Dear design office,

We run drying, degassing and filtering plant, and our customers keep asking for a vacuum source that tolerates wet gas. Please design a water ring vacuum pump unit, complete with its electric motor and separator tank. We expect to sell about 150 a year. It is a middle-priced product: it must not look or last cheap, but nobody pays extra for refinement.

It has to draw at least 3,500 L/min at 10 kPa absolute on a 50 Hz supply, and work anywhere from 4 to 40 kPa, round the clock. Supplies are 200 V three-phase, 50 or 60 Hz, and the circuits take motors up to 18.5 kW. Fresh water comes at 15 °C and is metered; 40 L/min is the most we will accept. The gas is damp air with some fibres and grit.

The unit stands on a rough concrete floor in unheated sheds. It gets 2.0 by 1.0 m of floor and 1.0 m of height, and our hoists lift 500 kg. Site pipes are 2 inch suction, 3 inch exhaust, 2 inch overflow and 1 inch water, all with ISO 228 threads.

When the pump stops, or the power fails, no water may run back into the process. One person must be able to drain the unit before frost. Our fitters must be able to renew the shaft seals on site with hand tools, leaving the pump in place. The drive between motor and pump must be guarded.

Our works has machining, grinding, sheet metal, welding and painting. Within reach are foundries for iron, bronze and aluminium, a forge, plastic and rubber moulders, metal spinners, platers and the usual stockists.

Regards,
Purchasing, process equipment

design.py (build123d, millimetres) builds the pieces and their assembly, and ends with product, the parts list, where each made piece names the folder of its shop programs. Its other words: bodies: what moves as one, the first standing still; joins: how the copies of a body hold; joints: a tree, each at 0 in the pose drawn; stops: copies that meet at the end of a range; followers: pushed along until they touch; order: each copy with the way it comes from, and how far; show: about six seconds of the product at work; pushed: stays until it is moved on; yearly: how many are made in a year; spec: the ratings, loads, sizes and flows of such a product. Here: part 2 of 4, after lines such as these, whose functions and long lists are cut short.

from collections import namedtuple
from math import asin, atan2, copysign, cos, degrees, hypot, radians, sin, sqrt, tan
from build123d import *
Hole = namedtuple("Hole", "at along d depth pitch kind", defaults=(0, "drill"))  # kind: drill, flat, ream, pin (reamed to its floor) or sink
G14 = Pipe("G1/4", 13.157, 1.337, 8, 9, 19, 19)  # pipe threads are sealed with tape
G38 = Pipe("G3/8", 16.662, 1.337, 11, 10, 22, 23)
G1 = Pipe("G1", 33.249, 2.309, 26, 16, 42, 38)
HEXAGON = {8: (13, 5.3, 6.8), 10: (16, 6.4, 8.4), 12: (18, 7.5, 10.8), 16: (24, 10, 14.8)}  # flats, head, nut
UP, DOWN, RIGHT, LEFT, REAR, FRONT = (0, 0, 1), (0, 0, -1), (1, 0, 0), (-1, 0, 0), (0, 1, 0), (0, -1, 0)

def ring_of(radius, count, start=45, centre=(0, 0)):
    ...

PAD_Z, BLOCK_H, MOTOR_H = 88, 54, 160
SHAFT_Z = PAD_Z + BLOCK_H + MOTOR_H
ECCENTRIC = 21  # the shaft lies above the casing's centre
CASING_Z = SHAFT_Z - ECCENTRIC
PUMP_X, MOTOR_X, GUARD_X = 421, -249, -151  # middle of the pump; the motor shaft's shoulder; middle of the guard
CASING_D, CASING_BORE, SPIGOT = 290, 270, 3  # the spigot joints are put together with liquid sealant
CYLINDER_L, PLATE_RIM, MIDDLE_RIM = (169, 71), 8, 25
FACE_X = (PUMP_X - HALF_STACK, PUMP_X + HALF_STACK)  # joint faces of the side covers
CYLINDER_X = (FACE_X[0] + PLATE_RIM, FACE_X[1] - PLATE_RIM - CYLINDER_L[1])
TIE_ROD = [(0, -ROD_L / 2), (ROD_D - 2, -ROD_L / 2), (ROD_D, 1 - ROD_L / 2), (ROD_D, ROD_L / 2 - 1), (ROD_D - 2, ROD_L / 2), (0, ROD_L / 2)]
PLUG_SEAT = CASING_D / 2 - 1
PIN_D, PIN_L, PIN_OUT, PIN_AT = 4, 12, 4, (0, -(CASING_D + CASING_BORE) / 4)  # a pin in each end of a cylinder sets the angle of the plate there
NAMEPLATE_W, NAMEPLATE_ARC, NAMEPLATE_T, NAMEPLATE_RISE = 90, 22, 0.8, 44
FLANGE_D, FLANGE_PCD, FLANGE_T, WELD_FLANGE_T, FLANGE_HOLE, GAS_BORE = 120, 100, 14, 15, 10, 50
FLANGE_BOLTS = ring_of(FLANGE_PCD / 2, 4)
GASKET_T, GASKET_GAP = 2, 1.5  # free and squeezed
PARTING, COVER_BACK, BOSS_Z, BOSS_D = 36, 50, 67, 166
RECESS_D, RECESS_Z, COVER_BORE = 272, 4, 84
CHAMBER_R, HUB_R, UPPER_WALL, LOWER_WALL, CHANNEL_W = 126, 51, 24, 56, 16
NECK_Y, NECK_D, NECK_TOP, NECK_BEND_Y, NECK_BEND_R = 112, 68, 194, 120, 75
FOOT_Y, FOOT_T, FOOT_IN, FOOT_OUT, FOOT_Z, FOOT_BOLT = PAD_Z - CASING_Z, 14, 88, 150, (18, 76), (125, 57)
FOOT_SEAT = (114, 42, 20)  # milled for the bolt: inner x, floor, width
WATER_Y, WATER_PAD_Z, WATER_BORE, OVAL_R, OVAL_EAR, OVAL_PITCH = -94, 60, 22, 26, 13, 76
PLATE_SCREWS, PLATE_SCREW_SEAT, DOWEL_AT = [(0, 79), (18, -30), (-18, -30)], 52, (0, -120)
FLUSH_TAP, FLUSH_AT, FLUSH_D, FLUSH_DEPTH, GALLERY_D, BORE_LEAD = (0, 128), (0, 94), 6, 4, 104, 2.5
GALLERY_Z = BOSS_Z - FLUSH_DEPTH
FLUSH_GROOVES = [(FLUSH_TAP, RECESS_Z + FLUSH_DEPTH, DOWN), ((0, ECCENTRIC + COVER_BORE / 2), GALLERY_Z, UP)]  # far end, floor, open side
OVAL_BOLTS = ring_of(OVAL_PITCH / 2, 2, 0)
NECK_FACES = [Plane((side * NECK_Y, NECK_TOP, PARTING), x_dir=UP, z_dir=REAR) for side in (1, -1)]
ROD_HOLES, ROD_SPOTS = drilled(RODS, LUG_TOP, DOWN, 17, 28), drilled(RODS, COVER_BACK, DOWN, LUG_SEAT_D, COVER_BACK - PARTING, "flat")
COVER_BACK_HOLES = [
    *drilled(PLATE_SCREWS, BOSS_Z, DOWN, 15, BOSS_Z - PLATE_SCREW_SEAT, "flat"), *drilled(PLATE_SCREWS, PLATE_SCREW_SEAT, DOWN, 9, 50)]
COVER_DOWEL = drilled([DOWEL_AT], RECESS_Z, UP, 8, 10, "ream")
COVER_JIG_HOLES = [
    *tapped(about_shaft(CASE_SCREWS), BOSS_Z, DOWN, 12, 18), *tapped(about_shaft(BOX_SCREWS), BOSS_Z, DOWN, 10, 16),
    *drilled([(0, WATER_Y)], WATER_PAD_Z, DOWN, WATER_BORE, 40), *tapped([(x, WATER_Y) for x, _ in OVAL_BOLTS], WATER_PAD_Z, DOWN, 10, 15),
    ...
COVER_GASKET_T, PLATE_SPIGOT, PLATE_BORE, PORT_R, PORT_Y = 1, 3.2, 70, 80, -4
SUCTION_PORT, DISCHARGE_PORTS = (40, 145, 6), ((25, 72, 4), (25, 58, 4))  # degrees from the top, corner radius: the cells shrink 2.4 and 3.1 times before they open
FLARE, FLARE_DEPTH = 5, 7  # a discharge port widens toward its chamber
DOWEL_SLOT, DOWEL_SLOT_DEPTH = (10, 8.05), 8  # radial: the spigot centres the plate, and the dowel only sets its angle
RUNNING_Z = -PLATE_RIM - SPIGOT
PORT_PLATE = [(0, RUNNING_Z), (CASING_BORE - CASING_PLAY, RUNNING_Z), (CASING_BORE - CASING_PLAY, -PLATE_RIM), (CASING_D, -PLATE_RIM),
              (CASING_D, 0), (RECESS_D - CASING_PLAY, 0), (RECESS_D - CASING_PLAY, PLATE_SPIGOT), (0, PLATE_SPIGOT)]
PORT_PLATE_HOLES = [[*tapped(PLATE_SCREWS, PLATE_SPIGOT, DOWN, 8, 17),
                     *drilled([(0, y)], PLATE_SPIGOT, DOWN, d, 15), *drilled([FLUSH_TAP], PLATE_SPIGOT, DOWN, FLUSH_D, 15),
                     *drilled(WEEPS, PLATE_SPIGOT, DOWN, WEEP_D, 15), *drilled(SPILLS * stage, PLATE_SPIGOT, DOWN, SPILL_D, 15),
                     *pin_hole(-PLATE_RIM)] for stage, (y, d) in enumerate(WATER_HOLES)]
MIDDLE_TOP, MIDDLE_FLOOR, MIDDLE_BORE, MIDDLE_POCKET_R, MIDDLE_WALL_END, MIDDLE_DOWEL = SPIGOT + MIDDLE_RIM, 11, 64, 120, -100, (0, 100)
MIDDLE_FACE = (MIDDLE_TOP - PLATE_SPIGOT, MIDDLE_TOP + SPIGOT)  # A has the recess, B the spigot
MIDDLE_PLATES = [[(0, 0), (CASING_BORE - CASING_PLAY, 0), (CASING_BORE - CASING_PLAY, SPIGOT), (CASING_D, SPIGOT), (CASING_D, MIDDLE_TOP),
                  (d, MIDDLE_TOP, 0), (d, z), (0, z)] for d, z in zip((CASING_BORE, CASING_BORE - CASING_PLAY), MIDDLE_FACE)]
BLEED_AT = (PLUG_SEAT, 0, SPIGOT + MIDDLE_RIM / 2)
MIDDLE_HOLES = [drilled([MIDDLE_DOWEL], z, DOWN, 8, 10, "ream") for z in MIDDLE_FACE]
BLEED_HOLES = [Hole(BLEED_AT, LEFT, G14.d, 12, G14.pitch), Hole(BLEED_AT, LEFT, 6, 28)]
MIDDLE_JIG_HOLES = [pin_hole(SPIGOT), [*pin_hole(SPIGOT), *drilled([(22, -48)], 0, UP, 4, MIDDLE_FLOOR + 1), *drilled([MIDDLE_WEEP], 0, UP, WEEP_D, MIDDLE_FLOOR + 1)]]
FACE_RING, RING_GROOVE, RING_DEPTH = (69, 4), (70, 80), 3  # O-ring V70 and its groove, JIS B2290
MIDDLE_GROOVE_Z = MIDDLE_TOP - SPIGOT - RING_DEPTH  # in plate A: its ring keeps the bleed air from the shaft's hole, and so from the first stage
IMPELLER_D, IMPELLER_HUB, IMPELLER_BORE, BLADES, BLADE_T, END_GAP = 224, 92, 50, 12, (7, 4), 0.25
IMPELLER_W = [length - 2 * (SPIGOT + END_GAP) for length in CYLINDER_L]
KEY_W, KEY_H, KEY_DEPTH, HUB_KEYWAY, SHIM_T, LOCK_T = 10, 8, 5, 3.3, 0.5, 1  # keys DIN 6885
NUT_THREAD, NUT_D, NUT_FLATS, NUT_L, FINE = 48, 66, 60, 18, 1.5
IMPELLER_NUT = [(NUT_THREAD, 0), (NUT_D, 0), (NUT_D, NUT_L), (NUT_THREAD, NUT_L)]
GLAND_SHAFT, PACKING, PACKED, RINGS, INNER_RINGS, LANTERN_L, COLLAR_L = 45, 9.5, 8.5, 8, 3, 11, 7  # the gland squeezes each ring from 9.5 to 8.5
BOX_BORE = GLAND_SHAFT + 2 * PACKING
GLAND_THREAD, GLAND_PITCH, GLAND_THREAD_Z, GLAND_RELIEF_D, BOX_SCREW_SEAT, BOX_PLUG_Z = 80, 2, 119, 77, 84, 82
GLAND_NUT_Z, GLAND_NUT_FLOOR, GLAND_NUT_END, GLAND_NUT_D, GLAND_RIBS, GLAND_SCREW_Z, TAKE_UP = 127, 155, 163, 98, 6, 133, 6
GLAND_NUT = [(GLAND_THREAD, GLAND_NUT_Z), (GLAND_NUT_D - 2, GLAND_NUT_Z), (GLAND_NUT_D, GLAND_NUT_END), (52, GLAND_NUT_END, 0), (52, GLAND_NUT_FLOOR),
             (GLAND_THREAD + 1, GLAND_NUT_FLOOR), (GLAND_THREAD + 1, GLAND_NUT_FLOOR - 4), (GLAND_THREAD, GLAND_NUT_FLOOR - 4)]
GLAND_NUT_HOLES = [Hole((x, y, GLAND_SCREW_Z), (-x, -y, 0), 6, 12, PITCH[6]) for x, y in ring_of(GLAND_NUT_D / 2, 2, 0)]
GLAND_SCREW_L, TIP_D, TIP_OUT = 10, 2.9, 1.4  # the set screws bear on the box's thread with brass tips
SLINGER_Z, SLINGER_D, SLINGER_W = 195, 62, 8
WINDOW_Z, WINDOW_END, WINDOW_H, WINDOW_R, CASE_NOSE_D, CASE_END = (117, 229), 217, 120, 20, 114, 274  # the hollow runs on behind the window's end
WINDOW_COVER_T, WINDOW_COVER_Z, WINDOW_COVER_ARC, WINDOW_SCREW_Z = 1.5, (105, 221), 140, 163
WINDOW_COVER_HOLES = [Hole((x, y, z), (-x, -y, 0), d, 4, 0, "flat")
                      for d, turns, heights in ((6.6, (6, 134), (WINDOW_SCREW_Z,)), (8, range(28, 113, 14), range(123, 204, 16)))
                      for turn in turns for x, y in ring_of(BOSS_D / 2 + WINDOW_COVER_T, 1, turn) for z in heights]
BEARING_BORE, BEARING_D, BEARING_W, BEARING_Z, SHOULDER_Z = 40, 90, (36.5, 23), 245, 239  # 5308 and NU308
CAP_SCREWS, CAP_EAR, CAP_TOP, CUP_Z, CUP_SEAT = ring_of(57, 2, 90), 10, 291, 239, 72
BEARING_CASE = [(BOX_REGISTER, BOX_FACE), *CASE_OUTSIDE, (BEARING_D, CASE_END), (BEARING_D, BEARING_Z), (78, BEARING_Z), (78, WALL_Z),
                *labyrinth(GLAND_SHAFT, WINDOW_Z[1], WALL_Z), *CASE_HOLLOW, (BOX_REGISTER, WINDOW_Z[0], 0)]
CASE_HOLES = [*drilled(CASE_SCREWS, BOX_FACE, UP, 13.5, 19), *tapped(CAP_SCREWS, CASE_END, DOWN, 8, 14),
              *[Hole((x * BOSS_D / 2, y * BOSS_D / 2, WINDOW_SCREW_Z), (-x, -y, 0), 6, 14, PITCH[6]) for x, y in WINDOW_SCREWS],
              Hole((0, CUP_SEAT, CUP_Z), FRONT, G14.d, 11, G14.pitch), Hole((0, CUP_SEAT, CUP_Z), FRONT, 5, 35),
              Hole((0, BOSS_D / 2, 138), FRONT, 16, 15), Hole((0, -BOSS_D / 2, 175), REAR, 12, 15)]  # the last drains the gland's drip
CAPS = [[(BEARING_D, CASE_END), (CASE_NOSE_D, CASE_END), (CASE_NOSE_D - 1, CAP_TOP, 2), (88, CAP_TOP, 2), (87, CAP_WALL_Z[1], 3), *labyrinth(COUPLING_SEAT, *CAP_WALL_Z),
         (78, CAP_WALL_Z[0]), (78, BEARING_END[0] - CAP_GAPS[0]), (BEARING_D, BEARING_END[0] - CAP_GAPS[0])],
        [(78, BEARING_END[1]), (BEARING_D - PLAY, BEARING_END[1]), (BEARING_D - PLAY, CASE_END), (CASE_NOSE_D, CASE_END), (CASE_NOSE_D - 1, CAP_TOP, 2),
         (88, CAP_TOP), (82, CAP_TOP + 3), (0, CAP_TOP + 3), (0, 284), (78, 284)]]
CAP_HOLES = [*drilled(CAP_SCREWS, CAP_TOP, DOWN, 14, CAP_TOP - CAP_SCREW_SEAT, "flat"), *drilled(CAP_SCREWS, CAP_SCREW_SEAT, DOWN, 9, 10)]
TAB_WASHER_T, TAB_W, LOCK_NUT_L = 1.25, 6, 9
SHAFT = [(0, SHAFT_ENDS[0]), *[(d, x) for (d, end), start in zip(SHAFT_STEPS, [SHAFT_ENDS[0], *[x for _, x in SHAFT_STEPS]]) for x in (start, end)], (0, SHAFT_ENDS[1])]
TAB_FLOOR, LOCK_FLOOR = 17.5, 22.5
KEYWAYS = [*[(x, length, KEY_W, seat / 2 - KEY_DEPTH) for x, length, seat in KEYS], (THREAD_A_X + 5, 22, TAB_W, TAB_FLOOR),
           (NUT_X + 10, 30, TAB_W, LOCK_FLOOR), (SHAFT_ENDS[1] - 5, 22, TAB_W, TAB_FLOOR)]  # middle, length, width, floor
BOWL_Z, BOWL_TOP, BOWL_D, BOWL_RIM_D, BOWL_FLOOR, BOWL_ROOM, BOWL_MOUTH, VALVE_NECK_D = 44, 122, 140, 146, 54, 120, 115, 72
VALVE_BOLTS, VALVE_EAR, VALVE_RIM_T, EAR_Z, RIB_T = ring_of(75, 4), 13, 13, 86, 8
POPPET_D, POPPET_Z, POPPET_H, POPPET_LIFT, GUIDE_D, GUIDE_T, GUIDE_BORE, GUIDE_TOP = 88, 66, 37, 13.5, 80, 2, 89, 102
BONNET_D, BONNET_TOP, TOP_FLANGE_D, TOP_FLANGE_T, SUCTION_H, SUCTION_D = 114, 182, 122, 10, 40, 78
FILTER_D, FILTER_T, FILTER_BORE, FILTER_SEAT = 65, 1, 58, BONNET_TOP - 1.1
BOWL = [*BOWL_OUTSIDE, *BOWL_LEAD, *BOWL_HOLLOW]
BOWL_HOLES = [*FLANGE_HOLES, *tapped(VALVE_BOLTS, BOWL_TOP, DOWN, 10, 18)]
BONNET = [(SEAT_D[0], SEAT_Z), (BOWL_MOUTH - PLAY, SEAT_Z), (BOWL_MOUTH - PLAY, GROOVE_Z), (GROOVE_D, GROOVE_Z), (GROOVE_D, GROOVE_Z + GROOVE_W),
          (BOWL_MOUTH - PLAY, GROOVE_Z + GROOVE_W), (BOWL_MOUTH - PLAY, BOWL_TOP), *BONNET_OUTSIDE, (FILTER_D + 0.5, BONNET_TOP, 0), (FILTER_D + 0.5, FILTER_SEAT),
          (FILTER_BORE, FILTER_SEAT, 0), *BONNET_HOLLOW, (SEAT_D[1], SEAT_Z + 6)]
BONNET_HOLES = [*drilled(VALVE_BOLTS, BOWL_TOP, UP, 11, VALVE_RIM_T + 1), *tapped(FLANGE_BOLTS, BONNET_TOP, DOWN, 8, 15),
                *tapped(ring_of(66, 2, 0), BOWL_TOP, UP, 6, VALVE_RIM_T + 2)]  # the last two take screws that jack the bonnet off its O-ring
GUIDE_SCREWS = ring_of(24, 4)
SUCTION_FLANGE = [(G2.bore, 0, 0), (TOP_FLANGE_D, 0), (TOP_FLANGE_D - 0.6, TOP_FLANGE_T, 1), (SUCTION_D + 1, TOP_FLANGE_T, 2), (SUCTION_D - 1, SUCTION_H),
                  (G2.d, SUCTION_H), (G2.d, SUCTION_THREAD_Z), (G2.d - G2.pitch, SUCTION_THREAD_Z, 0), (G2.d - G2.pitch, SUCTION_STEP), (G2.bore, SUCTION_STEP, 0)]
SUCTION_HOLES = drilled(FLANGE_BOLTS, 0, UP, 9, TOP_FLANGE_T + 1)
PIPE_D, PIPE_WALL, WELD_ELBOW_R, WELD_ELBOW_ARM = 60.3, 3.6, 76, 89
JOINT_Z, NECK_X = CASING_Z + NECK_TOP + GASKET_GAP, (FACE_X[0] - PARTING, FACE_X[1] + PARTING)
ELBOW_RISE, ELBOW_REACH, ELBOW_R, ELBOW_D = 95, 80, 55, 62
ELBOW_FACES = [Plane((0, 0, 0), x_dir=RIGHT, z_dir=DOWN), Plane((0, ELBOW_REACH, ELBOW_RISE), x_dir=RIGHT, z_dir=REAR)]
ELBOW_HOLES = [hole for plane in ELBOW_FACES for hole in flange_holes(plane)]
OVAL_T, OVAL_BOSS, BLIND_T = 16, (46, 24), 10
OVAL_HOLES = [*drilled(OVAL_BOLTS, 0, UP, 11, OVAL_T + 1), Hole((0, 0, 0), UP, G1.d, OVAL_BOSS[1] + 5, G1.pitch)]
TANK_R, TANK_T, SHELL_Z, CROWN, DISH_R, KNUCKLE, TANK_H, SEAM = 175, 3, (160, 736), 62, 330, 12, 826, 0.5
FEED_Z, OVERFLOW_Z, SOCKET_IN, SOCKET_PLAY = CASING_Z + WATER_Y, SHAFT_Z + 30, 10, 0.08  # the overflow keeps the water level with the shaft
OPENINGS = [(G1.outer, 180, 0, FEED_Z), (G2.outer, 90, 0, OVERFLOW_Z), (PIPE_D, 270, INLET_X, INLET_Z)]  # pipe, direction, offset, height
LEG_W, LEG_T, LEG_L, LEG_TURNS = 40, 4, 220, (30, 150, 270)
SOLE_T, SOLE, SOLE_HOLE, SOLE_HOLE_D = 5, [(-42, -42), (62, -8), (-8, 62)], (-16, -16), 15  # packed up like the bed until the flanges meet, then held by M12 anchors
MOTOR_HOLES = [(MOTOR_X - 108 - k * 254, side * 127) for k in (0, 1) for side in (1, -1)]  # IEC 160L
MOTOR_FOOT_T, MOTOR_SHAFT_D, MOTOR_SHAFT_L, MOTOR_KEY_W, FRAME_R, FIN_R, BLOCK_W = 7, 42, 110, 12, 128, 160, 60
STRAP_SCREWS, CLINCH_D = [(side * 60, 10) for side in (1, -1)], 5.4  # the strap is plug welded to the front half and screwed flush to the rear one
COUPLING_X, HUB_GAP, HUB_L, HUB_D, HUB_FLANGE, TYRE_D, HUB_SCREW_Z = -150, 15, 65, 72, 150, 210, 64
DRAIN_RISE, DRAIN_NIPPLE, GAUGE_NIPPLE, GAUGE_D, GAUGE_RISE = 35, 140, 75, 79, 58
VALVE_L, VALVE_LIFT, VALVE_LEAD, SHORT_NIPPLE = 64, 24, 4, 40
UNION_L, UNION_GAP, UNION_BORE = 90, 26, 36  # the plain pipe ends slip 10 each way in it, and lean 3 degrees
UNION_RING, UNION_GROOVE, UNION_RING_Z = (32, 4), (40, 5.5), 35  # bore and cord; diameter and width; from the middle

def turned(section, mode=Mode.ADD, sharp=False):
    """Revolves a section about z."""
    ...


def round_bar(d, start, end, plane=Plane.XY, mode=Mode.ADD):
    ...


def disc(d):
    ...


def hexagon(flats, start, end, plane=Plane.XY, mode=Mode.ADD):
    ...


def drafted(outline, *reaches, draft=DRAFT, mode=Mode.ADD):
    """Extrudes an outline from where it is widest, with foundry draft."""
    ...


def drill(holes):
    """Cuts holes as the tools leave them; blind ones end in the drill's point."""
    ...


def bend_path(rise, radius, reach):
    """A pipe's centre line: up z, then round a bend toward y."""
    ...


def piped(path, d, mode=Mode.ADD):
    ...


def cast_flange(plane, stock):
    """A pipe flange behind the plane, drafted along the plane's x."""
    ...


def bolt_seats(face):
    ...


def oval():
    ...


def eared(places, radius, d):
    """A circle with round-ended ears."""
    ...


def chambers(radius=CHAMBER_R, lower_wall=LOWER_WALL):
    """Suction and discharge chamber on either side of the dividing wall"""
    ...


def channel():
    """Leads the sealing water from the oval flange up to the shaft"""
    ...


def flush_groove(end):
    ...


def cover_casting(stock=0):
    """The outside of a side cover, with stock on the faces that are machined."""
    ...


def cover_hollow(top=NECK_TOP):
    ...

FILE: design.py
def make_side_cover():
    with BuildPart() as cover:
        add(cover_casting())
        add(cover_hollow(), mode=Mode.SUBTRACT)
        round_bar(RECESS_D, 0, RECESS_Z, mode=Mode.SUBTRACT)
        shaft_plane = Plane.XY.shift_origin((0, ECCENTRIC, 0))
        round_bar(COVER_BORE, 0, BOSS_Z, shaft_plane, Mode.SUBTRACT)
        round_bar(BOSS_D + 6, BOSS_Z, BOSS_Z + 10, shaft_plane, Mode.SUBTRACT)
        round_bar(GALLERY_D, GALLERY_Z, BOSS_Z, shaft_plane, Mode.SUBTRACT)
        with Locations(shaft_plane.offset(GALLERY_Z - BORE_LEAD / 2)):  # leads the box's O-ring in
            Cone(COVER_BORE / 2, COVER_BORE / 2 + BORE_LEAD * tan(radians(30)), BORE_LEAD, mode=Mode.SUBTRACT)
        for end, floor, side in FLUSH_GROOVES:
            extrude(Pos(0, 0, floor) * flush_groove(end), FLUSH_DEPTH, side, mode=Mode.SUBTRACT)
        for side, face in zip((1, -1), NECK_FACES):
            bolt_seats(face)
            with BuildSketch(Plane.XY.offset(FOOT_SEAT[1])):
                y = FOOT_Y + FOOT_T + FOOT_SEAT[2] / 2
                SlotCenterPoint((side * FOOT_OUT, y), (side * FOOT_SEAT[0], y), FOOT_SEAT[2])
            extrude(amount=FOOT_Z[1], mode=Mode.SUBTRACT)
        drill(ROD_HOLES + ROD_SPOTS + COVER_BACK_HOLES + COVER_DOWEL + COVER_JIG_HOLES)
    return cover.part


def port(side, start, end, corner, flare=0):
    """A crescent between the impeller's hub and the water ring"""
    with BuildSketch(mode=Mode.PRIVATE) as crescent:
        with Locations((0, PORT_Y)):
            Circle(PORT_R + flare)
        with Locations((0, ECCENTRIC)):
            Circle(IMPELLER_HUB / 2, mode=Mode.SUBTRACT)
            wedge = [(0, 0), *[(side * CASING_D * sin(radians(a)), CASING_D * cos(radians(a))) for a in (start, end)]]
            Polygon(*wedge[::-side], align=None, mode=Mode.INTERSECT)
        fillet(crescent.vertices(), corner)
    return crescent.sketch


def ports(stage):
    """Suction port, discharge port, and its flare."""
    front = (1, -1)[stage]
    return port(front, *SUCTION_PORT), port(-front, *DISCHARGE_PORTS[stage]), port(-front, *DISCHARGE_PORTS[stage], FLARE)


def dowel_slot():
    with BuildSketch(Plane.XY.offset(PLATE_SPIGOT - DOWEL_SLOT_DEPTH), mode=Mode.PRIVATE) as floor:
        with Locations(DOWEL_AT):
            SlotOverall(*DOWEL_SLOT, rotation=90)
    return floor.sketch


def make_port_plate(stage):
    *openings, flare = ports(stage)
    with BuildPart() as plate:
        turned(PORT_PLATE)
        extrude(Pos(0, 0, PLATE_SPIGOT) * flare, FLARE_DEPTH, DOWN, mode=Mode.SUBTRACT)
        extrude(dowel_slot(), DOWEL_SLOT_DEPTH, UP, mode=Mode.SUBTRACT)
        with BuildSketch():
            add(openings)
            with Locations((0, ECCENTRIC)):
                Circle(PLATE_BORE / 2)
        extrude(amount=-RUNNING_Z, both=True, mode=Mode.SUBTRACT)
        drill(PORT_PLATE_HOLES[stage])
    return plate.part


def middle_pocket():
    """The room of the bleed air; it passes under the end of the lower rib, where it drains"""
    with BuildPart() as pocket:
        with BuildSketch(Plane.XY.offset(MIDDLE_TOP + 8), mode=Mode.PRIVATE) as room:
            Circle(MIDDLE_POCKET_R)
            with Locations((0, MIDDLE_WALL_END)):
                Rectangle(UPPER_WALL, CASING_D, align=(Align.CENTER, Align.MIN), mode=Mode.SUBTRACT)
            with Locations((0, ECCENTRIC)):
                Circle(HUB_R, mode=Mode.SUBTRACT)
            fillet(room.vertices(), 8)
        drafted(room.sketch, MIDDLE_FLOOR - MIDDLE_TOP - 8, draft=2)
        fillet(pocket.edges().group_by(Axis.Z)[0], 3)
    return pocket.part


def make_intermediate_plate(stage):
    with BuildPart() as plate:
        turned(MIDDLE_PLATES[stage])
        add(middle_pocket(), mode=Mode.SUBTRACT)
        round_bar(MIDDLE_BORE, 0, MIDDLE_FACE[1], Plane.XY.shift_origin((0, ECCENTRIC, 0)), Mode.SUBTRACT)
        if stage:
            split(bisect_by=Plane(BLEED_AT, z_dir=LEFT))  # the flat under the bleed valve
        else:
            add(Pos(0, ECCENTRIC, MIDDLE_GROOVE_Z) * make_tube(*RING_GROOVE[::-1], RING_DEPTH), mode=Mode.SUBTRACT)
        drill(MIDDLE_HOLES[stage] + MIDDLE_JIG_HOLES[stage] + BLEED_HOLES * stage)
    return plate.part


def cylinder_section(stage):
    return [(CASING_BORE, 0), (CASING_D, 0), (CASING_D, CYLINDER_L[stage]), (CASING_BORE, CYLINDER_L[stage])]


def cylinder_holes(stage):
    """Filling plug above, drain below, and a pin in each end."""
    z = CYLINDER_L[stage] / 2
    return [Hole((0, CASING_D / 2, z), FRONT, 24, CASING_D / 2 - PLUG_SEAT, 0, "flat"), Hole((0, PLUG_SEAT, z), FRONT, G38.d, 13, G38.pitch),
            Hole((0, -CASING_D / 2, z), REAR, G38.d, 14, G38.pitch),
            *[Hole((*PIN_AT, end), along, PIN_D, PIN_L - PIN_OUT + 1, 0, "pin") for end, along in ((0, UP), (2 * z, DOWN))]]


def make_cylinder(stage):
    with BuildPart() as cylinder:
        turned(cylinder_section(stage))
        drill(cylinder_holes(stage))
    return cylinder.part


def make_tie_rod():
    with BuildPart() as rod:
        turned(TIE_ROD)
    return rod.part


def make_nameplate():
    with BuildPart() as plate:
        with BuildSketch(Plane.XZ):
            with Locations((CASING_D / 2, 0)):
                Rectangle(NAMEPLATE_T, NAMEPLATE_W, align=(Align.MIN, Align.CENTER))
        revolve(axis=Axis.Z, revolution_arc=NAMEPLATE_ARC)
    return plate.part


def make_cover_gasket():
    with BuildPart() as gasket:
        with BuildSketch():
            Circle(RECESS_D / 2 - 0.5)
            add([chambers(), channel(), flush_groove(FLUSH_TAP)], mode=Mode.SUBTRACT)
            with Locations((0, ECCENTRIC)):
                Circle(COVER_BORE / 2, mode=Mode.SUBTRACT)
            with Locations(*PLATE_SCREWS, DOWEL_AT):
                Circle(4.5, mode=Mode.SUBTRACT)
        extrude(amount=COVER_GASKET_T)
    return gasket.part


def flat_ring(outline, bore, holes, thickness):
    """Gaskets and flanges cut from sheet; holes are (places, diameter)."""
    with BuildPart() as ring:
        with BuildSketch():
            add(outline)
            for places, d in [([(0, 0)], bore), *holes][not bore:]:
                with Locations(*places):
                    Circle(d / 2, mode=Mode.SUBTRACT)
        extrude(amount=thickness)
    return ring.part


def make_pipe_gasket():
    return flat_ring(Circle(FLANGE_D / 2), GAS_BORE + 4, [(FLANGE_BOLTS, FLANGE_HOLE)], GASKET_T)


def make_oval_gasket():
    return flat_ring(oval(), G1.d, [(OVAL_BOLTS, 11)], GASKET_T)


def make_blind_flange():
    return flat_ring(oval(), 0, [(OVAL_BOLTS, 11)], BLIND_T)


def make_weld_flange():
    return flat_ring(Circle(FLANGE_D / 2), PIPE_D - 2 * PIPE_WALL, [(FLANGE_BOLTS, FLANGE_HOLE)], WELD_FLANGE_T)


def water_flange_casting():
    with BuildPart() as flange:
        drafted(oval(), OVAL_T)
        turned([(0, OVAL_T), (OVAL_BOSS[0] + 1, OVAL_T), (*OVAL_BOSS, 2), (0, OVAL_BOSS[1])])
    return flange.part

def make_water_flange():
    with BuildPart() as flange:
        add(water_flange_casting())
        drill(OVAL_HOLES)
    return flange.part


# ---------------------------------------------------------------- rotor

def make_shaft():
    with BuildPart() as shaft:
        turned(SHAFT)
        for x, length, width, floor in KEYWAYS:
            with BuildSketch(Plane((0, floor, x), x_dir=UP, z_dir=REAR)):
                SlotOverall(length, width)
            extrude(amount=KEY_H, mode=Mode.SUBTRACT)
    return shaft.part


def blade_star(tip=IMPELLER_D / 2):
    """Hub and radial blades, seen from the end"""
    with BuildSketch(mode=Mode.PRIVATE) as star:
        Circle(IMPELLER_HUB / 2)
        root, end = BLADE_T[0] / 2, BLADE_T[1] / 2
        with PolarLocations(0, BLADES):
            Polygon((IMPELLER_HUB / 2 - 4, -root), (IMPELLER_D / 2 + 4, -end), (IMPELLER_D / 2 + 4, end), (IMPELLER_HUB / 2 - 4, root), align=None)
        fillet([v for v in star.vertices() if hypot(v.X, v.Y) < IMPELLER_HUB / 2 + 1], 4)
        Circle(tip, mode=Mode.INTERSECT)
    return star.sketch


def make_impeller(stage):
    with BuildPart() as impeller:
        with BuildSketch():
            add(blade_star())
            Circle(IMPELLER_BORE / 2, mode=Mode.SUBTRACT)
            Rectangle(IMPELLER_BORE / 2 + HUB_KEYWAY, KEY_W, align=(Align.MIN, Align.CENTER), mode=Mode.SUBTRACT)
        extrude(amount=IMPELLER_W[stage])
    return impeller.part


def make_turned(section, holes=()):
    """Spacers, gland rings, stuffing box and poppet: a section and its holes."""
    with BuildPart() as piece:
        turned(section)
        drill(holes)
    return piece.part


def make_impeller_nut():
    with BuildPart() as nut:
        turned(IMPELLER_NUT)
        Box(NUT_D + 1, NUT_FLATS, 2 * NUT_L, mode=Mode.INTERSECT)
    return nut.part


def make_nut_lock(bent=True):
    """Its tab lies in the shaft's slot; its rim is bent up wherever the nut's flat comes to stand"""
    flat = Plane.XZ.offset(NUT_FLATS / 2)
    with BuildPart() as lock:
        with BuildSketch():
            Circle(NUT_D / 2)
            Circle(NUT_THREAD / 2 + 0.2, mode=Mode.SUBTRACT)
            with Locations((0, LOCK_FLOOR + 0.2)):
                Rectangle(TAB_W - 0.3, 4, align=(Align.CENTER, Align.MIN))
        extrude(amount=LOCK_T)
        if bent:
            rim = split(bisect_by=flat, mode=Mode.PRIVATE)
            split(bisect_by=flat, keep=Keep.BOTTOM)
            add(Pos(0, -LOCK_T) * rim.rotate(Axis(flat.origin, RIGHT), -90))
    return lock.part


def make_slinger():
    bore, half = GLAND_SHAFT - 2, SLINGER_W / 2  # stretched onto the shaft
    with BuildPart() as slinger:
        turned([(bore, -half), (GLAND_SHAFT + 3, -half), (SLINGER_D, -0.5), (SLINGER_D, 0.5), (GLAND_SHAFT + 3, half), (bore, half)], sharp=True)
    return slinger.part


# ---------------------------------------------------------------- glands and bearing cases

def gland_ribs():
    with BuildPart() as ribs:
        with BuildSketch(Plane.XY.offset(GLAND_NUT_END), mode=Mode.PRIVATE) as ends:
            with PolarLocations(GLAND_NUT_D / 2 - 1, GLAND_RIBS, 30):
                RectangleRounded(12, 14, 2.5)
        drafted(ends.sketch, -24)
    return ribs.part


def make_gland_nut():
    with BuildPart() as nut:
        turned(GLAND_NUT)
        add(gland_ribs())
        drill(GLAND_NUT_HOLES)
    return nut.part


def case_window():
    with BuildSketch(Plane.YZ, mode=Mode.PRIVATE) as window:
        with Locations((0, (WINDOW_Z[0] + WINDOW_END) / 2)):
            Rectangle(WINDOW_H, WINDOW_END - WINDOW_Z[0])
        fillet(window.vertices().group_by(Axis.Y)[-1], WINDOW_R)
    return window.sketch

def case_bosses(stock=0):
    """Ribs for the cover's screws, and the seat of the grease cup."""
    with BuildPart() as bosses:
        for x, y in CAP_SCREWS:
            round_bar(2 * CAP_EAR, WINDOW_Z[1] + 3, CASE_END + stock, Plane.XY.shift_origin((x, y, 0)))
        round_bar(24, BEARING_D / 2 + 8, CUP_SEAT, Plane((0, 0, CUP_Z), z_dir=REAR))
    return bosses.part


def make_bearing_case():
    with BuildPart() as case:
        turned(BEARING_CASE)
        add(case_bosses())
        extrude(case_window(), BOSS_D, both=True, mode=Mode.SUBTRACT)
        drill(CASE_HOLES)
    return case.part


def make_window_cover():
    with BuildPart() as cover:
        with BuildSketch(Plane.XZ):
            with Locations((BOSS_D / 2, sum(WINDOW_COVER_Z) / 2)):
                Rectangle(WINDOW_COVER_T, WINDOW_COVER_Z[1] - WINDOW_COVER_Z[0], align=(Align.MIN, Align.CENTER))
        revolve(axis=Axis.Z, revolution_arc=WINDOW_COVER_ARC)
        drill(WINDOW_COVER_HOLES)
    return cover.part


def cap_ears(stock=0):
    with BuildPart() as ears:
        for x, y in CAP_SCREWS:
            drafted(Pos(x, y, CASE_END - stock) * disc(2 * CAP_EAR + 1), CAP_TOP - CASE_END + stock)
    return ears.part


def make_bearing_cover(end):
    with BuildPart() as cap:
        turned(CAPS[end])
        add(cap_ears())
        drill(CAP_HOLES)
    return cap.part


# ---------------------------------------------------------------- check valve and gas pipes

def valve_ears(z, reach):
    with BuildPart() as ears:
        with BuildSketch(Plane.XY.offset(z), mode=Mode.PRIVATE) as outline:
            add(eared(VALVE_BOLTS, VALVE_EAR, BOWL_D - 12))
        drafted(outline.sketch, reach)
        round_bar(BOWL_D - 10, z, z + reach, mode=Mode.SUBTRACT)
    return ears.part


def radial_ribs(outline):
    """Four ribs from a side view of one, as (radius, z)."""
    with BuildPart(mode=Mode.PRIVATE) as rib:
        with BuildSketch(Plane.XZ):
            Polygon(*outline, align=None)
        extrude(amount=RIB_T / 2, both=True)
    return [rib.part.rotate(Axis.Z, 90 * k) for k in range(4)]


def neck_ribs():
    return radial_ribs([(VALVE_NECK_D / 2 - 3, FLANGE_T - 1), (48, FLANGE_T - 1), (48, BOWL_Z + 1), (VALVE_NECK_D / 2 - 3, BOWL_Z + 1)])


def guide_ribs():
    """Bored, they guide the poppet and stop it below"""
    guide, wall = GUIDE_BORE / 2 - 2, BOWL_ROOM / 2 + 2
    return radial_ribs([(34, BOWL_FLOOR - 2), (wall, BOWL_FLOOR - 2), (wall, GUIDE_TOP), (guide, GUIDE_TOP), (guide, POPPET_Z + 2), (34, POPPET_Z + 2)])


def make_valve_bowl():
    with BuildPart() as bowl:
        turned(BOWL)
        add([valve_ears(BOWL_TOP, EAR_Z - BOWL_TOP), *neck_ribs(), *guide_ribs()])
        round_bar(GUIDE_BORE, POPPET_Z, GUIDE_TOP, mode=Mode.SUBTRACT)
        drill(BOWL_HOLES)
    return bowl.part


def make_valve_bonnet():
    with BuildPart() as bonnet:
        turned(BONNET)
        add(valve_ears(BOWL_TOP, VALVE_RIM_T))
        add(Pos(0, 0, BONNET_TOP - RING_DEPTH) * make_tube(*RING_GROOVE[::-1], RING_DEPTH), mode=Mode.SUBTRACT)
        drill(BONNET_HOLES)
    return bonnet.part


def make_poppet_guide():
    return flat_ring(Circle(GUIDE_D / 2), 24, [(GUIDE_SCREWS, 4.5)], GUIDE_T)  # it holds the poppet's O-ring


def suction_ribs():
    with BuildPart() as ribs:
        with BuildSketch(Plane.XY.offset(TOP_FLANGE_T), mode=Mode.PRIVATE) as roots:
            with PolarLocations(SUCTION_D / 2 + 4, 4):
                Rectangle(22, RIB_T + 1)
        drafted(roots.sketch, SUCTION_H - TOP_FLANGE_T - 4)
        turned([(SUCTION_D - 6, TOP_FLANGE_T), (106, TOP_FLANGE_T), (SUCTION_D - 2, SUCTION_H - 4), (SUCTION_D - 6, SUCTION_H - 4)], Mode.INTERSECT, sharp=True)
    return ribs.part


def make_suction_flange():
    with BuildPart() as flange:  # takes a G2 pipe
        turned(SUCTION_FLANGE)
        add(suction_ribs())
        drill(SUCTION_HOLES)
    return flange.part


def elbow_casting(stock=0):
    with BuildPart() as elbow:
        piped(bend_path(ELBOW_RISE, ELBOW_R, ELBOW_REACH), ELBOW_D)
        for face in ELBOW_FACES:
            cast_flange(face, stock)
    return elbow.part


def make_discharge_elbow():
    with BuildPart() as elbow:
        add(elbow_casting())
        piped(bend_path(ELBOW_RISE, ELBOW_R, ELBOW_REACH), GAS_BORE, Mode.SUBTRACT)
        for face in ELBOW_FACES:
            bolt_seats(face)
        drill(ELBOW_HOLES)
    return elbow.part


def make_tube(d, bore, length):
    with BuildPart() as tube:
        round_bar(d, 0, length)
        round_bar(bore, 0, length, mode=Mode.SUBTRACT)
    return tube.part


def make_gas_pipe(length):
    return make_tube(PIPE_D, PIPE_D - 2 * PIPE_WALL, length)


def make_weld_elbow():
    with BuildPart() as elbow:
        path = bend_path(WELD_ELBOW_ARM, WELD_ELBOW_R, WELD_ELBOW_ARM)
        piped(path, PIPE_D)
        chamfer(elbow.faces().filter_by(GeomType.PLANE).edges(), 2)  # the weld bevels
        piped(path, PIPE_D - 2 * PIPE_WALL, Mode.SUBTRACT)
    return elbow.part


# ---------------------------------------------------------------- tank

def opening(d, direction, offset, z, count=24):
    """Where a level pipe passes the shell, as (degrees round the tank, z)"""
    rim = []
    for across, up in ring_of(d / 2 + SOCKET_PLAY, count, 0):
        radius = TANK_R - TANK_T * (1 if not offset else 0.5 if abs(across) < 1 else across * offset > 0)  # the face on which the pipe bears
        rim.append((direction + degrees(asin((offset + across) / radius)), z + up))
    return rim


def make_tank_shell():
    with BuildPart() as shell:
        round_bar(2 * TANK_R, *SHELL_Z)
        round_bar(2 * (TANK_R - TANK_T), *SHELL_Z, mode=Mode.SUBTRACT)
        Box(SEAM, 2 * TANK_R, 2 * TANK_H, align=(Align.CENTER, Align.MAX, Align.CENTER), mode=Mode.SUBTRACT)  # the welded seam
        for pipe in OPENINGS:
            rims = [Wire([Edge.make_spline([Vector(r * cos(radians(a)), r * sin(radians(a)), z) for a, z in opening(*pipe)], periodic=True, parameters=list(range(25)))])
                    for r in (TANK_R - 50, TANK_R + 50)]
            wall = Face.make_surface_from_curves(*[rim.edge() for rim in rims])
            slug = min(shell.part.solid().split(wall, Keep.ALL), key=lambda solid: solid.volume)
            add(slug, mode=Mode.SUBTRACT)
    return shell.part


def dish(inset):
    """Half the side view of a tank head, so far inside its outer face."""
    with BuildSketch(mode=Mode.PRIVATE) as half:
        with Locations((0, CROWN - DISH_R)):
            Circle(DISH_R - inset)
        Rectangle(TANK_R - inset, CROWN + 1, align=(Align.MIN, Align.MIN), mode=Mode.INTERSECT)
        fillet(half.vertices().group_by(Axis.X)[-1].sort_by(Axis.Y)[-1], KNUCKLE - inset)
    return half.sketch


def make_tank_head(socket):
    with BuildPart() as head:
        with BuildSketch(Plane.XZ):
            add(dish(0))
            add(dish(TANK_T), mode=Mode.SUBTRACT)
        revolve(axis=Axis.Z)
        round_bar(socket.outer + SOCKET_PLAY, 0, CROWN, mode=Mode.SUBTRACT)
    return head.part


def make_tank_leg():
    with BuildPart() as leg:
        with BuildSketch():
            Rectangle(LEG_W, LEG_W, align=(Align.MIN, Align.MIN))
            with Locations((LEG_T, LEG_T)):
                Rectangle(LEG_W, LEG_W, align=(Align.MIN, Align.MIN), mode=Mode.SUBTRACT)
        extrude(amount=LEG_L)
    return leg.part


def make_tank_sole():
    with BuildPart() as sole:
        with BuildSketch():
            Polygon(*SOLE, align=None)
            fillet(vertices(), 4)
            with Locations(SOLE_HOLE):
                Circle(SOLE_HOLE_D / 2, mode=Mode.SUBTRACT)
        extrude(amount=SOLE_T)
    return sole.part


# ---------------------------------------------------------------- bought: motor, coupling, bearings

def make_motor():
    """Origin on the shaft's shoulder, y up, z toward the pump."""
    tail, nose, feet = -376, -55, [x - MOTOR_X for x, _ in MOTOR_HOLES[::2]]
    with BuildPart() as motor:
        turned([(0, -420), (230, -420, 20), (2 * FRAME_R, tail), (2 * FRAME_R, nose - 12), (2 * FRAME_R + 6, nose - 10), (2 * FRAME_R + 6, nose - 0.5), (2 * FRAME_R + 4, nose),
                (2 * FRAME_R + 6, nose + 0.5), (2 * FRAME_R + 6, -33, 5), (236, -31), (230, -24, 4), (120, -13, 10), (46, -13), (46, -60), (0, -60)], sharp=True)
        for side in (1, -1):
            for y in range(-75, 66, 20):  # level fins; four make room for the terminal box
                start, root, tip = -262 if side < 0 < y + 5 else tail + 4, sqrt(FRAME_R**2 - y * y) - 3, sqrt(FIN_R**2 - y * y)
                with BuildSketch(Plane.XZ.offset(-y)):
                    Polygon(*[(side * x, z) for x, z in ((root, start), (tip, start + 22), (tip, -105), (root, -68))], align=None)
                extrude(amount=2, both=True)
        for turn in range(33, 148, 9):  # radial fins over the top
            end, tip = (-68, 149) if 60 < turn < 120 else (-120, 156)
            with BuildSketch(Plane.XZ.rotated((0, 0, turn + 1.5))):
                Polygon((FRAME_R - 3, tail + 4), (tip, tail + 30), (tip, end - 32), (FRAME_R - 3, end), align=None)
            extrude(amount=2, both=True)
        for x, y in ring_of(142, 4):  # ears and bolts of the end shields
            ear = Plane((x, y, 0), x_dir=(x, y, 0), z_dir=UP)
            with BuildSketch(ear.offset(-82), ear.offset(tail - 20)):
                with Locations((-5, 0)):
                    RectangleRounded(34, 24, 8)
            extrude(amount=42)
            hexagon(16, -40, -33, ear)
        turned([(0, -522), (301, -522, 62), (301, tail - 52), (304, tail - 49), (304, tail + 10), (300, tail + 10), (300, tail - 49), (297, tail - 52),
                (297, -520, 60), (0, -520)], sharp=True)  # fan cowl, with the step of its skirt
        for x, y in ring_of(1, 4):  # its screws
            hexagon(10, 151, 156.5, Plane((0, 0, tail - 22), z_dir=(x, y, 0)))
        with BuildSketch(Plane.XY.offset(-524)):  # its grille
            with GridLocations(16, 60, 8, 2):
                SlotOverall(52, 8, rotation=90)
        extrude(amount=6, mode=Mode.SUBTRACT)
        with BuildSketch(Plane.XZ.offset(MOTOR_H)):  # feet
            with Locations(*[(side * 122, sum(feet) / 2) for side in (1, -1)]):
                Rectangle(66, 296)
            with Locations(*[(y, x - MOTOR_X) for x, y in MOTOR_HOLES]):
                Circle(7.25, mode=Mode.SUBTRACT)
        extrude(amount=-MOTOR_FOOT_T)
        with BuildSketch(Plane.XY.offset(sum(feet) / 2 + 4)):
            Polygon((-146, MOTOR_FOOT_T - MOTOR_H), (-92, MOTOR_FOOT_T - MOTOR_H), (-60, -100), (-98, -78), (-118, -88), align=None)
            mirror(about=Plane.YZ)
        extrude(amount=85, both=True)
        with BuildPart():  # terminal box, with the rim and the screws of its slanting lid
            with Locations((-214, 52, -362)):
                Box(108, 146, 132)
            fillet(edges(), 16)
            with Locations(Location((-222, 50, -362), (0, 0, -31))):
                with BuildPart(mode=Mode.PRIVATE) as rim:
                    with BuildSketch(Plane.YZ):
                        RectangleRounded(176, 138, 12)
                    extrude(amount=2.5, both=True)
                add(rim.part)
            for z in (-418, -306):
                head = Plane((-272, -8, z), z_dir=LEFT)
                round_bar(10, -22, 0, head)
                with Locations(head):  # cross recess
                    Box(6, 1.2, 4, mode=Mode.SUBTRACT)
                    Box(1.2, 6, 4, mode=Mode.SUBTRACT)
            with Locations((-145, 40, -330)):
                Box(70, 84, 60)
            round_bar(32, -30, 0, Plane((-205, 0, -362), z_dir=REAR), Mode.SUBTRACT)  # conduit entry
        add(Plane((0, 152, -243), x_dir=RIGHT, z_dir=REAR) * make_eye_bolt(30))
        round_bar(36, FRAME_R - 5, 152, Plane((0, 0, -243), z_dir=REAR))
    return motor.part


def make_motor_shaft():
    with BuildPart() as shaft:
        round_bar(45, -59, 0)
        round_bar(MOTOR_SHAFT_D, 0, MOTOR_SHAFT_L)
        with BuildSketch(Plane((0, MOTOR_SHAFT_D / 2 - KEY_DEPTH, MOTOR_SHAFT_L / 2), x_dir=UP, z_dir=REAR)):
            SlotOverall(90, MOTOR_KEY_W)
        extrude(amount=KEY_H)
    return shaft.part

def make_coupling_hub(bore, key):
    with BuildPart() as hub:
        turned([(bore, HUB_GAP), (HUB_FLANGE, HUB_GAP), (HUB_FLANGE, HUB_GAP + 25), (HUB_D, HUB_GAP + 25), (HUB_D, HUB_GAP + HUB_L), (bore, HUB_GAP + HUB_L)])
        Box(key, bore / 2 + HUB_KEYWAY, 4 * HUB_L, align=(Align.CENTER, Align.MIN, Align.CENTER), mode=Mode.SUBTRACT)
        round_bar(8, 0, HUB_D, Plane((0, 0, HUB_SCREW_Z), z_dir=REAR), Mode.SUBTRACT)
        for x, y in ring_of(60, 8, 22.5):
            hexagon(13, HUB_GAP + 25, HUB_GAP + 30, Plane.XY.shift_origin((x, y, 0)))
    return hub.part


def make_coupling_tyre():
    half = HUB_GAP + 20
    with BuildPart() as tyre:
        turned([(HUB_FLANGE, -half), (TYRE_D, -half, 26), (TYRE_D, half, 26), (HUB_FLANGE, half), (HUB_FLANGE, half - 10),
                (TYRE_D - 20, half - 10, 16), (TYRE_D - 20, 10 - half, 16), (HUB_FLANGE, 10 - half)], sharp=True)
    return tyre.part


def make_bearing_ring(bore, d, width):
    return make_turned([(bore, 0), (d, 0), (d, width), (bore, width)])


def make_lock_nut():
    with BuildPart() as nut:  # KM8
        turned([(BEARING_BORE, 0), (50, 0), (58, 2), (58, LOCK_NUT_L), (BEARING_BORE, LOCK_NUT_L)])
        with PolarLocations(29, 4):
            Box(5, 6, 3 * LOCK_NUT_L, mode=Mode.SUBTRACT)
    return nut.part


def make_tab_washer():
    with BuildPart() as washer:  # MB8
        with BuildSketch():
            Circle(25)
            with PolarLocations(27, 15):
                Rectangle(8, 5)
            Circle(BEARING_BORE / 2 + 0.1, mode=Mode.SUBTRACT)
            with Locations((0, TAB_FLOOR + 0.2)):
                Rectangle(TAB_W - 0.3, 4, align=(Align.CENTER, Align.MIN))
        extrude(amount=TAB_WASHER_T)
        with Locations((28, 0, 0)):
            Box(4, 6, 5, align=(Align.MIN, Align.CENTER, Align.MIN), mode=Mode.SUBTRACT)
            Box(TAB_WASHER_T, 5, 5, align=(Align.MAX, Align.CENTER, Align.MIN))
    return washer.part


def make_key(length):
    with BuildPart() as key:
        with BuildSketch():
            SlotOverall(length, KEY_W)
        extrude(amount=KEY_H)
    return key.part


# ---------------------------------------------------------------- bought: fasteners and seals

def make_bolt(d, length):
    with BuildPart() as bolt:
        hexagon(HEXAGON[d][0], 0, HEXAGON[d][1])
        round_bar(d, -length, 0)
    return bolt.part


def make_socket_screw(d, length, head, key):
    """Head is (diameter, height); a set screw has none."""
    with BuildPart() as screw:
        round_bar(d, -length, 0)
        if head:
            round_bar(head[0], 0, head[1])
        top = head[1] if head else 0
        hexagon(key, top - d / 2, top, mode=Mode.SUBTRACT)
    return screw.part


def make_gland_screw():
    with BuildPart() as screw:  # origin on the end of its tip
        add(Pos(0, 0, GLAND_SCREW_L) * make_socket_screw(6, GLAND_SCREW_L - TIP_OUT, None, 3))
        round_bar(TIP_D, 0, 2 * TIP_OUT, mode=Mode.SUBTRACT)
    return screw.part


def make_gland_screw_tip():
    with BuildPart() as tip:
        round_bar(TIP_D, 0, 2 * TIP_OUT)
    return tip.part


def make_sunk_screw():
    with BuildPart() as screw:  # ISO 10642 M4x8
        turned([(0, -8), (4, -8), (4, -2.48), (8.96, 0), (0, 0)], sharp=True)
        hexagon(2.5, -1.5, 0, mode=Mode.SUBTRACT)
    return screw.part


def make_clinch_nut():
    with BuildPart() as nut:  # M4
        turned([(4, -0.9), (CLINCH_D, -0.9), (CLINCH_D, 0), (7.9, 0), (7.9, 2), (4, 2)], sharp=True)
    return nut.part


def make_nut(d):
    with BuildPart() as nut:
        hexagon(HEXAGON[d][0], 0, HEXAGON[d][2])
        round_bar(d, 0, HEXAGON[d][2], mode=Mode.SUBTRACT)
    return nut.part


def make_washer(bore, d, thickness):
    return make_tube(d, bore, thickness)


def make_pin(d, start, end):
    with BuildPart() as pin:
        round_bar(d, start, end)
        chamfer(pin.edges().filter_by(GeomType.CIRCLE), 0.6)
    return pin.part


def make_eye_bolt(length=20.5):
    with BuildPart() as eye:  # DIN 580 M12
        turned([(0, -length), (12, -length), (12, 0), (30, 0), (30, 5), (16, 10), (0, 10)], sharp=True)
        with Locations(Location((0, 0, 26.5), (90, 0, 0))):
            Torus(21, 5.5)
    return eye.part


def make_o_ring(bore, cord):
    with BuildPart() as ring:
        Torus((bore + cord) / 2, cord / 2)
    return ring.part


def make_packing_ring():
    swell = PACKING**2 / PACKED - PACKING  # squeezed along the shaft, it swells against shaft and bore
    return make_tube(BOX_BORE + swell, GLAND_SHAFT - swell, PACKED)


def make_filter():
    with BuildPart() as basket:
        turned([(0, -30), (50, -30), (54, 0), (FILTER_D, 0), (FILTER_D, FILTER_T), (52, FILTER_T), (48, -29), (0, -29)], sharp=True)
        with PolarLocations(20, 12):
            with Locations((0, 0, -18)):
                Box(20, 4.5, 30, mode=Mode.SUBTRACT)
    return basket.part


# ---------------------------------------------------------------- bought: pipe fittings, valves, gauge

def way(direction):
    return Plane((0, 0, 0), z_dir=direction)


def female_end(pipe, direction, end):
    round_bar(pipe.outer + 2, end - pipe.engage / 3, end, way(direction))
    round_bar(pipe.d, end - pipe.engage, end, way(direction), Mode.SUBTRACT)


def make_nipple(pipe, length):
    return make_tube(pipe.d, pipe.bore, length)


def make_fitting(pipe, directions, male=0):
    """Elbow or tee; a street elbow has a male end so long, toward z."""
    with BuildPart() as fitting:
        Sphere(pipe.outer / 2 + 0.3)
        for direction in directions:
            round_bar(pipe.outer, 0, pipe.arm, way(direction))
        if male:
            round_bar(pipe.d, 0, male)
            round_bar(pipe.bore, 0, male, mode=Mode.SUBTRACT)
        Sphere(pipe.bore / 2 + 0.3, mode=Mode.SUBTRACT)
        for direction in directions:
            female_end(pipe, direction, pipe.arm)
            round_bar(pipe.bore, 0, pipe.arm, way(direction), Mode.SUBTRACT)
    return fitting.part


def make_socket(pipe, length):
    return make_tube(pipe.outer, pipe.d, length)

def make_reducer():
    with BuildPart() as reducer:  # G1/4 below, G3/8 above
        turned([(G14.d, 0), (G14.outer + 2, 0), (G14.outer + 2, 3), (G14.outer, 4), (G38.outer, 18), (G38.outer, 24), (G38.outer + 3, 25), (G38.outer + 3, 28),
                (G38.d, 28), (G38.d, 28 - G38.engage), (G14.bore, 28 - G38.engage), (G14.bore, G14.engage), (G14.d, G14.engage)], sharp=True)
    return reducer.part


def make_union():
    with BuildPart() as union:
        round_bar(G1.outer + 6, -UNION_L / 2, UNION_L / 2)
        for direction in (UP, DOWN):
            hexagon(55, UNION_L / 2 - 22, UNION_L / 2, way(direction))
            round_bar(UNION_GROOVE[0], UNION_RING_Z - UNION_GROOVE[1] / 2, UNION_RING_Z + UNION_GROOVE[1] / 2, way(direction), Mode.SUBTRACT)
        round_bar(UNION_BORE, -UNION_L / 2, UNION_L / 2, mode=Mode.SUBTRACT)
    return union.part


def make_plug(pipe, length, collar=None):
    return make_socket_screw(pipe.d, length, collar, round(pipe.d / 2))


def make_tank_plug():
    with BuildPart() as plug:  # a spanner reaches it from the side, between the legs
        round_bar(G1.d, -G1.engage, 3)
        hexagon(36, 3, 13)
    return plug.part


def make_stop_valve():
    with BuildPart() as valve:
        round_bar(G1.outer, -VALVE_L / 2, VALVE_L / 2, way(RIGHT))
        round_bar(38, -24, 48)
        hexagon(27, 48, 62)
        for direction in (RIGHT, LEFT):
            hexagon(G1.outer + 2, VALVE_L / 2 - 10, VALVE_L / 2, way(direction))
            round_bar(G1.d, VALVE_L / 2 - G1.engage, VALVE_L / 2, way(direction), Mode.SUBTRACT)
        round_bar(22, -VALVE_L / 2, VALVE_L / 2, way(RIGHT), Mode.SUBTRACT)
        round_bar(28, -14, 14 + VALVE_LIFT, mode=Mode.SUBTRACT)
        round_bar(10, 0, 62, mode=Mode.SUBTRACT)
    return valve.part


def make_stop_valve_spindle():
    with BuildPart() as spindle:
        round_bar(27.9, VALVE_LIFT - 14, VALVE_LIFT + 14)
        round_bar(10, VALVE_LIFT, 98)
        with Locations((0, 0, 95)):
            Torus(31, 4.5)
            Box(62, 6, 4)
            Box(6, 62, 4)
    return spindle.part


def make_gauge_cock():
    with BuildPart() as cock:  # male at both ends, its stem toward -y
        round_bar(G14.d, -26, 26)
        hexagon(17, -17, 17)
        round_bar(15, 0, 14, way(FRONT))
        round_bar(6, -26, 26, mode=Mode.SUBTRACT)
        round_bar(10.1, -6, 10, way(FRONT), Mode.SUBTRACT)
        round_bar(7.1, 10, 14, way(FRONT), Mode.SUBTRACT)
    return cock.part


def make_gauge_cock_lever():
    with BuildPart() as lever:
        round_bar(10, -5.9, 9.9, way(FRONT))
        round_bar(7, 0, 20, way(FRONT))
        round_bar(6, -6, 6, way(RIGHT), Mode.SUBTRACT)
        with BuildSketch(Plane.XZ.offset(14.2)):
            Circle(7)
            Polygon((0, -5.5), (0, 5.5), (-44, 0), (-44, -5), align=None)
        extrude(amount=4)
    return lever.part


def make_drain_cock():
    with BuildPart() as cock:  # a cock with a cross handle on its end and its outlet below
        round_bar(G38.d, -G38.engage, 0)
        hexagon(19, 0, 7)
        round_bar(15, 7, 28)
        round_bar(9, 0, 13, Plane((0, 0, 14), z_dir=FRONT))
        round_bar(6, -G38.engage, 8, mode=Mode.SUBTRACT)
        round_bar(9, 8, 25, mode=Mode.SUBTRACT)
        round_bar(7, 25, 28, mode=Mode.SUBTRACT)
        round_bar(5, 0, 13, Plane((0, 0, 14), z_dir=FRONT), Mode.SUBTRACT)
    return cock.part


def make_drain_cock_handle():
    with BuildPart() as handle:
        round_bar(9, 8, 17)
        round_bar(7, 17, 36)
        round_bar(9, 36, 46)
        round_bar(4.5, -19, 19, Plane((0, 0, 41), z_dir=(cos(radians(35)), sin(radians(35)), 0)))
    return handle.part


def make_bleed_valve():
    with BuildPart() as valve:  # y up; the thread points to -z
        round_bar(G14.d, -G14.engage, 20)
        hexagon(17, 0, 6)
        round_bar(26, -30, 7, Plane((0, 0, 26), z_dir=REAR))
        round_bar(5, -G14.engage, 26, mode=Mode.SUBTRACT)
        round_bar(8, -5, 7, Plane((0, 0, 26), z_dir=REAR), Mode.SUBTRACT)
    return valve.part


def make_bleed_cap():
    return make_turned([(0, -12), (7.9, -12), (7.9, 0), (26, 0), (26, 11), (24, 11), (24, 13), (26, 13), (26, 18), (0, 18)])


def make_grease_cup():
    with BuildPart() as cup:
        turned([(5, -G14.engage), (G14.d, -G14.engage), (G14.d, 9), (25, 15), (25, 26), (22, 26), (22, 16), (5, 9)], sharp=True)
        hexagon(17, 0, 6)
        round_bar(5, 0, 6, mode=Mode.SUBTRACT)
    return cup.part


def make_grease_cap():
    with BuildPart() as cap:
        turned([(25, 15), (28, 15), (28, 27), (32, 27), (32, 31), (0, 31), (0, 29.5), (25, 29.5)])
        with PolarLocations(14, 12):
            with Locations((0, 0, 22)):
                Box(2, 2, 12)
    return cap.part


def dial_plane():
    return Plane((0, 0, GAUGE_RISE), z_dir=FRONT, x_dir=RIGHT)


def make_gauge():
    with BuildPart() as gauge:
        round_bar(G38.d, -G38.engage, 0)
        Box(17, 17, GAUGE_RISE / 2, align=(Align.CENTER, Align.CENTER, Align.MIN))
        round_bar(GAUGE_D - 3, -11, 12, dial_plane())
        round_bar(GAUGE_D, 12, 18, dial_plane())
        round_bar(GAUGE_D - 8, 13, 18, dial_plane(), Mode.SUBTRACT)
        round_bar(3, -G38.engage, 5, mode=Mode.SUBTRACT)
    return gauge.part


def make_gauge_dial():
    with BuildPart() as dial:
        with BuildSketch(dial_plane().offset(13)):
            Circle(GAUGE_D / 2 - 4)
            Circle(1.1, mode=Mode.SUBTRACT)
            for count, length in ((51, 2.5), (11, 5)):
                with PolarLocations(33 - length / 2, count, -45, 270, endpoint=True):
                    Rectangle(length, length / 6, mode=Mode.SUBTRACT)
        extrude(amount=0.5)
    return dial.part


def make_gauge_pointer():
    with BuildPart() as pointer:
        with BuildSketch(dial_plane().offset(14.5)):
            Circle(3.5)
            with Locations(Rot(0, 0, -135)):
                Polygon((-2.5, -12), (2.5, -12), (0.3, 29), (-0.3, 29), align=None)
        extrude(amount=0.5)
        round_bar(2, 13, 14.5, dial_plane())
    return pointer.part


# ---------------------------------------------------------------- places

def at(origin, z_dir=UP, x_dir=None):
    return Location(Plane(origin, x_dir=x_dir, z_dir=z_dir))


def on_axis(x, z=SHAFT_Z, toward=RIGHT):
    """z along the shaft, y up."""
    return at((x, 0, z), toward, REAR if toward == RIGHT else FRONT)


FLIP = Rot(180, 0, 0)
COVERS = [on_axis(FACE_X[0], CASING_Z, LEFT), on_axis(FACE_X[1], CASING_Z)]
ENDS = [cover * Pos(0, ECCENTRIC) for cover in COVERS]
OVALS = [cover * Pos(0, WATER_Y, WATER_PAD_Z + GASKET_GAP) for cover in COVERS]
MIDDLES = [on_axis(CYLINDER_X[0] + CYLINDER_L[0] - SPIGOT, CASING_Z), on_axis(CYLINDER_X[1] + SPIGOT, CASING_Z, LEFT)]
PIN_X = [x for start, length in zip(CYLINDER_X, CYLINDER_L) for x in (start - PIN_OUT, start + length + PIN_OUT - PIN_L)]
GLAND_SCREWS = [end * at((side * GLAND_THREAD / 2, 0, GLAND_SCREW_Z), (side, 0, 0)) for end in ENDS for side in (1, -1)]
PLUG_X = [x + length / 2 for x, length in zip(CYLINDER_X, CYLINDER_L)]
CHECK, CROSS_A, CROSS_B, OUTLET = [Pos(x, y, JOINT_Z) for x, y in ((NECK_X[0], -NECK_Y), (NECK_X[0], NECK_Y), (NECK_X[1], -NECK_Y), (NECK_X[1], NECK_Y))]
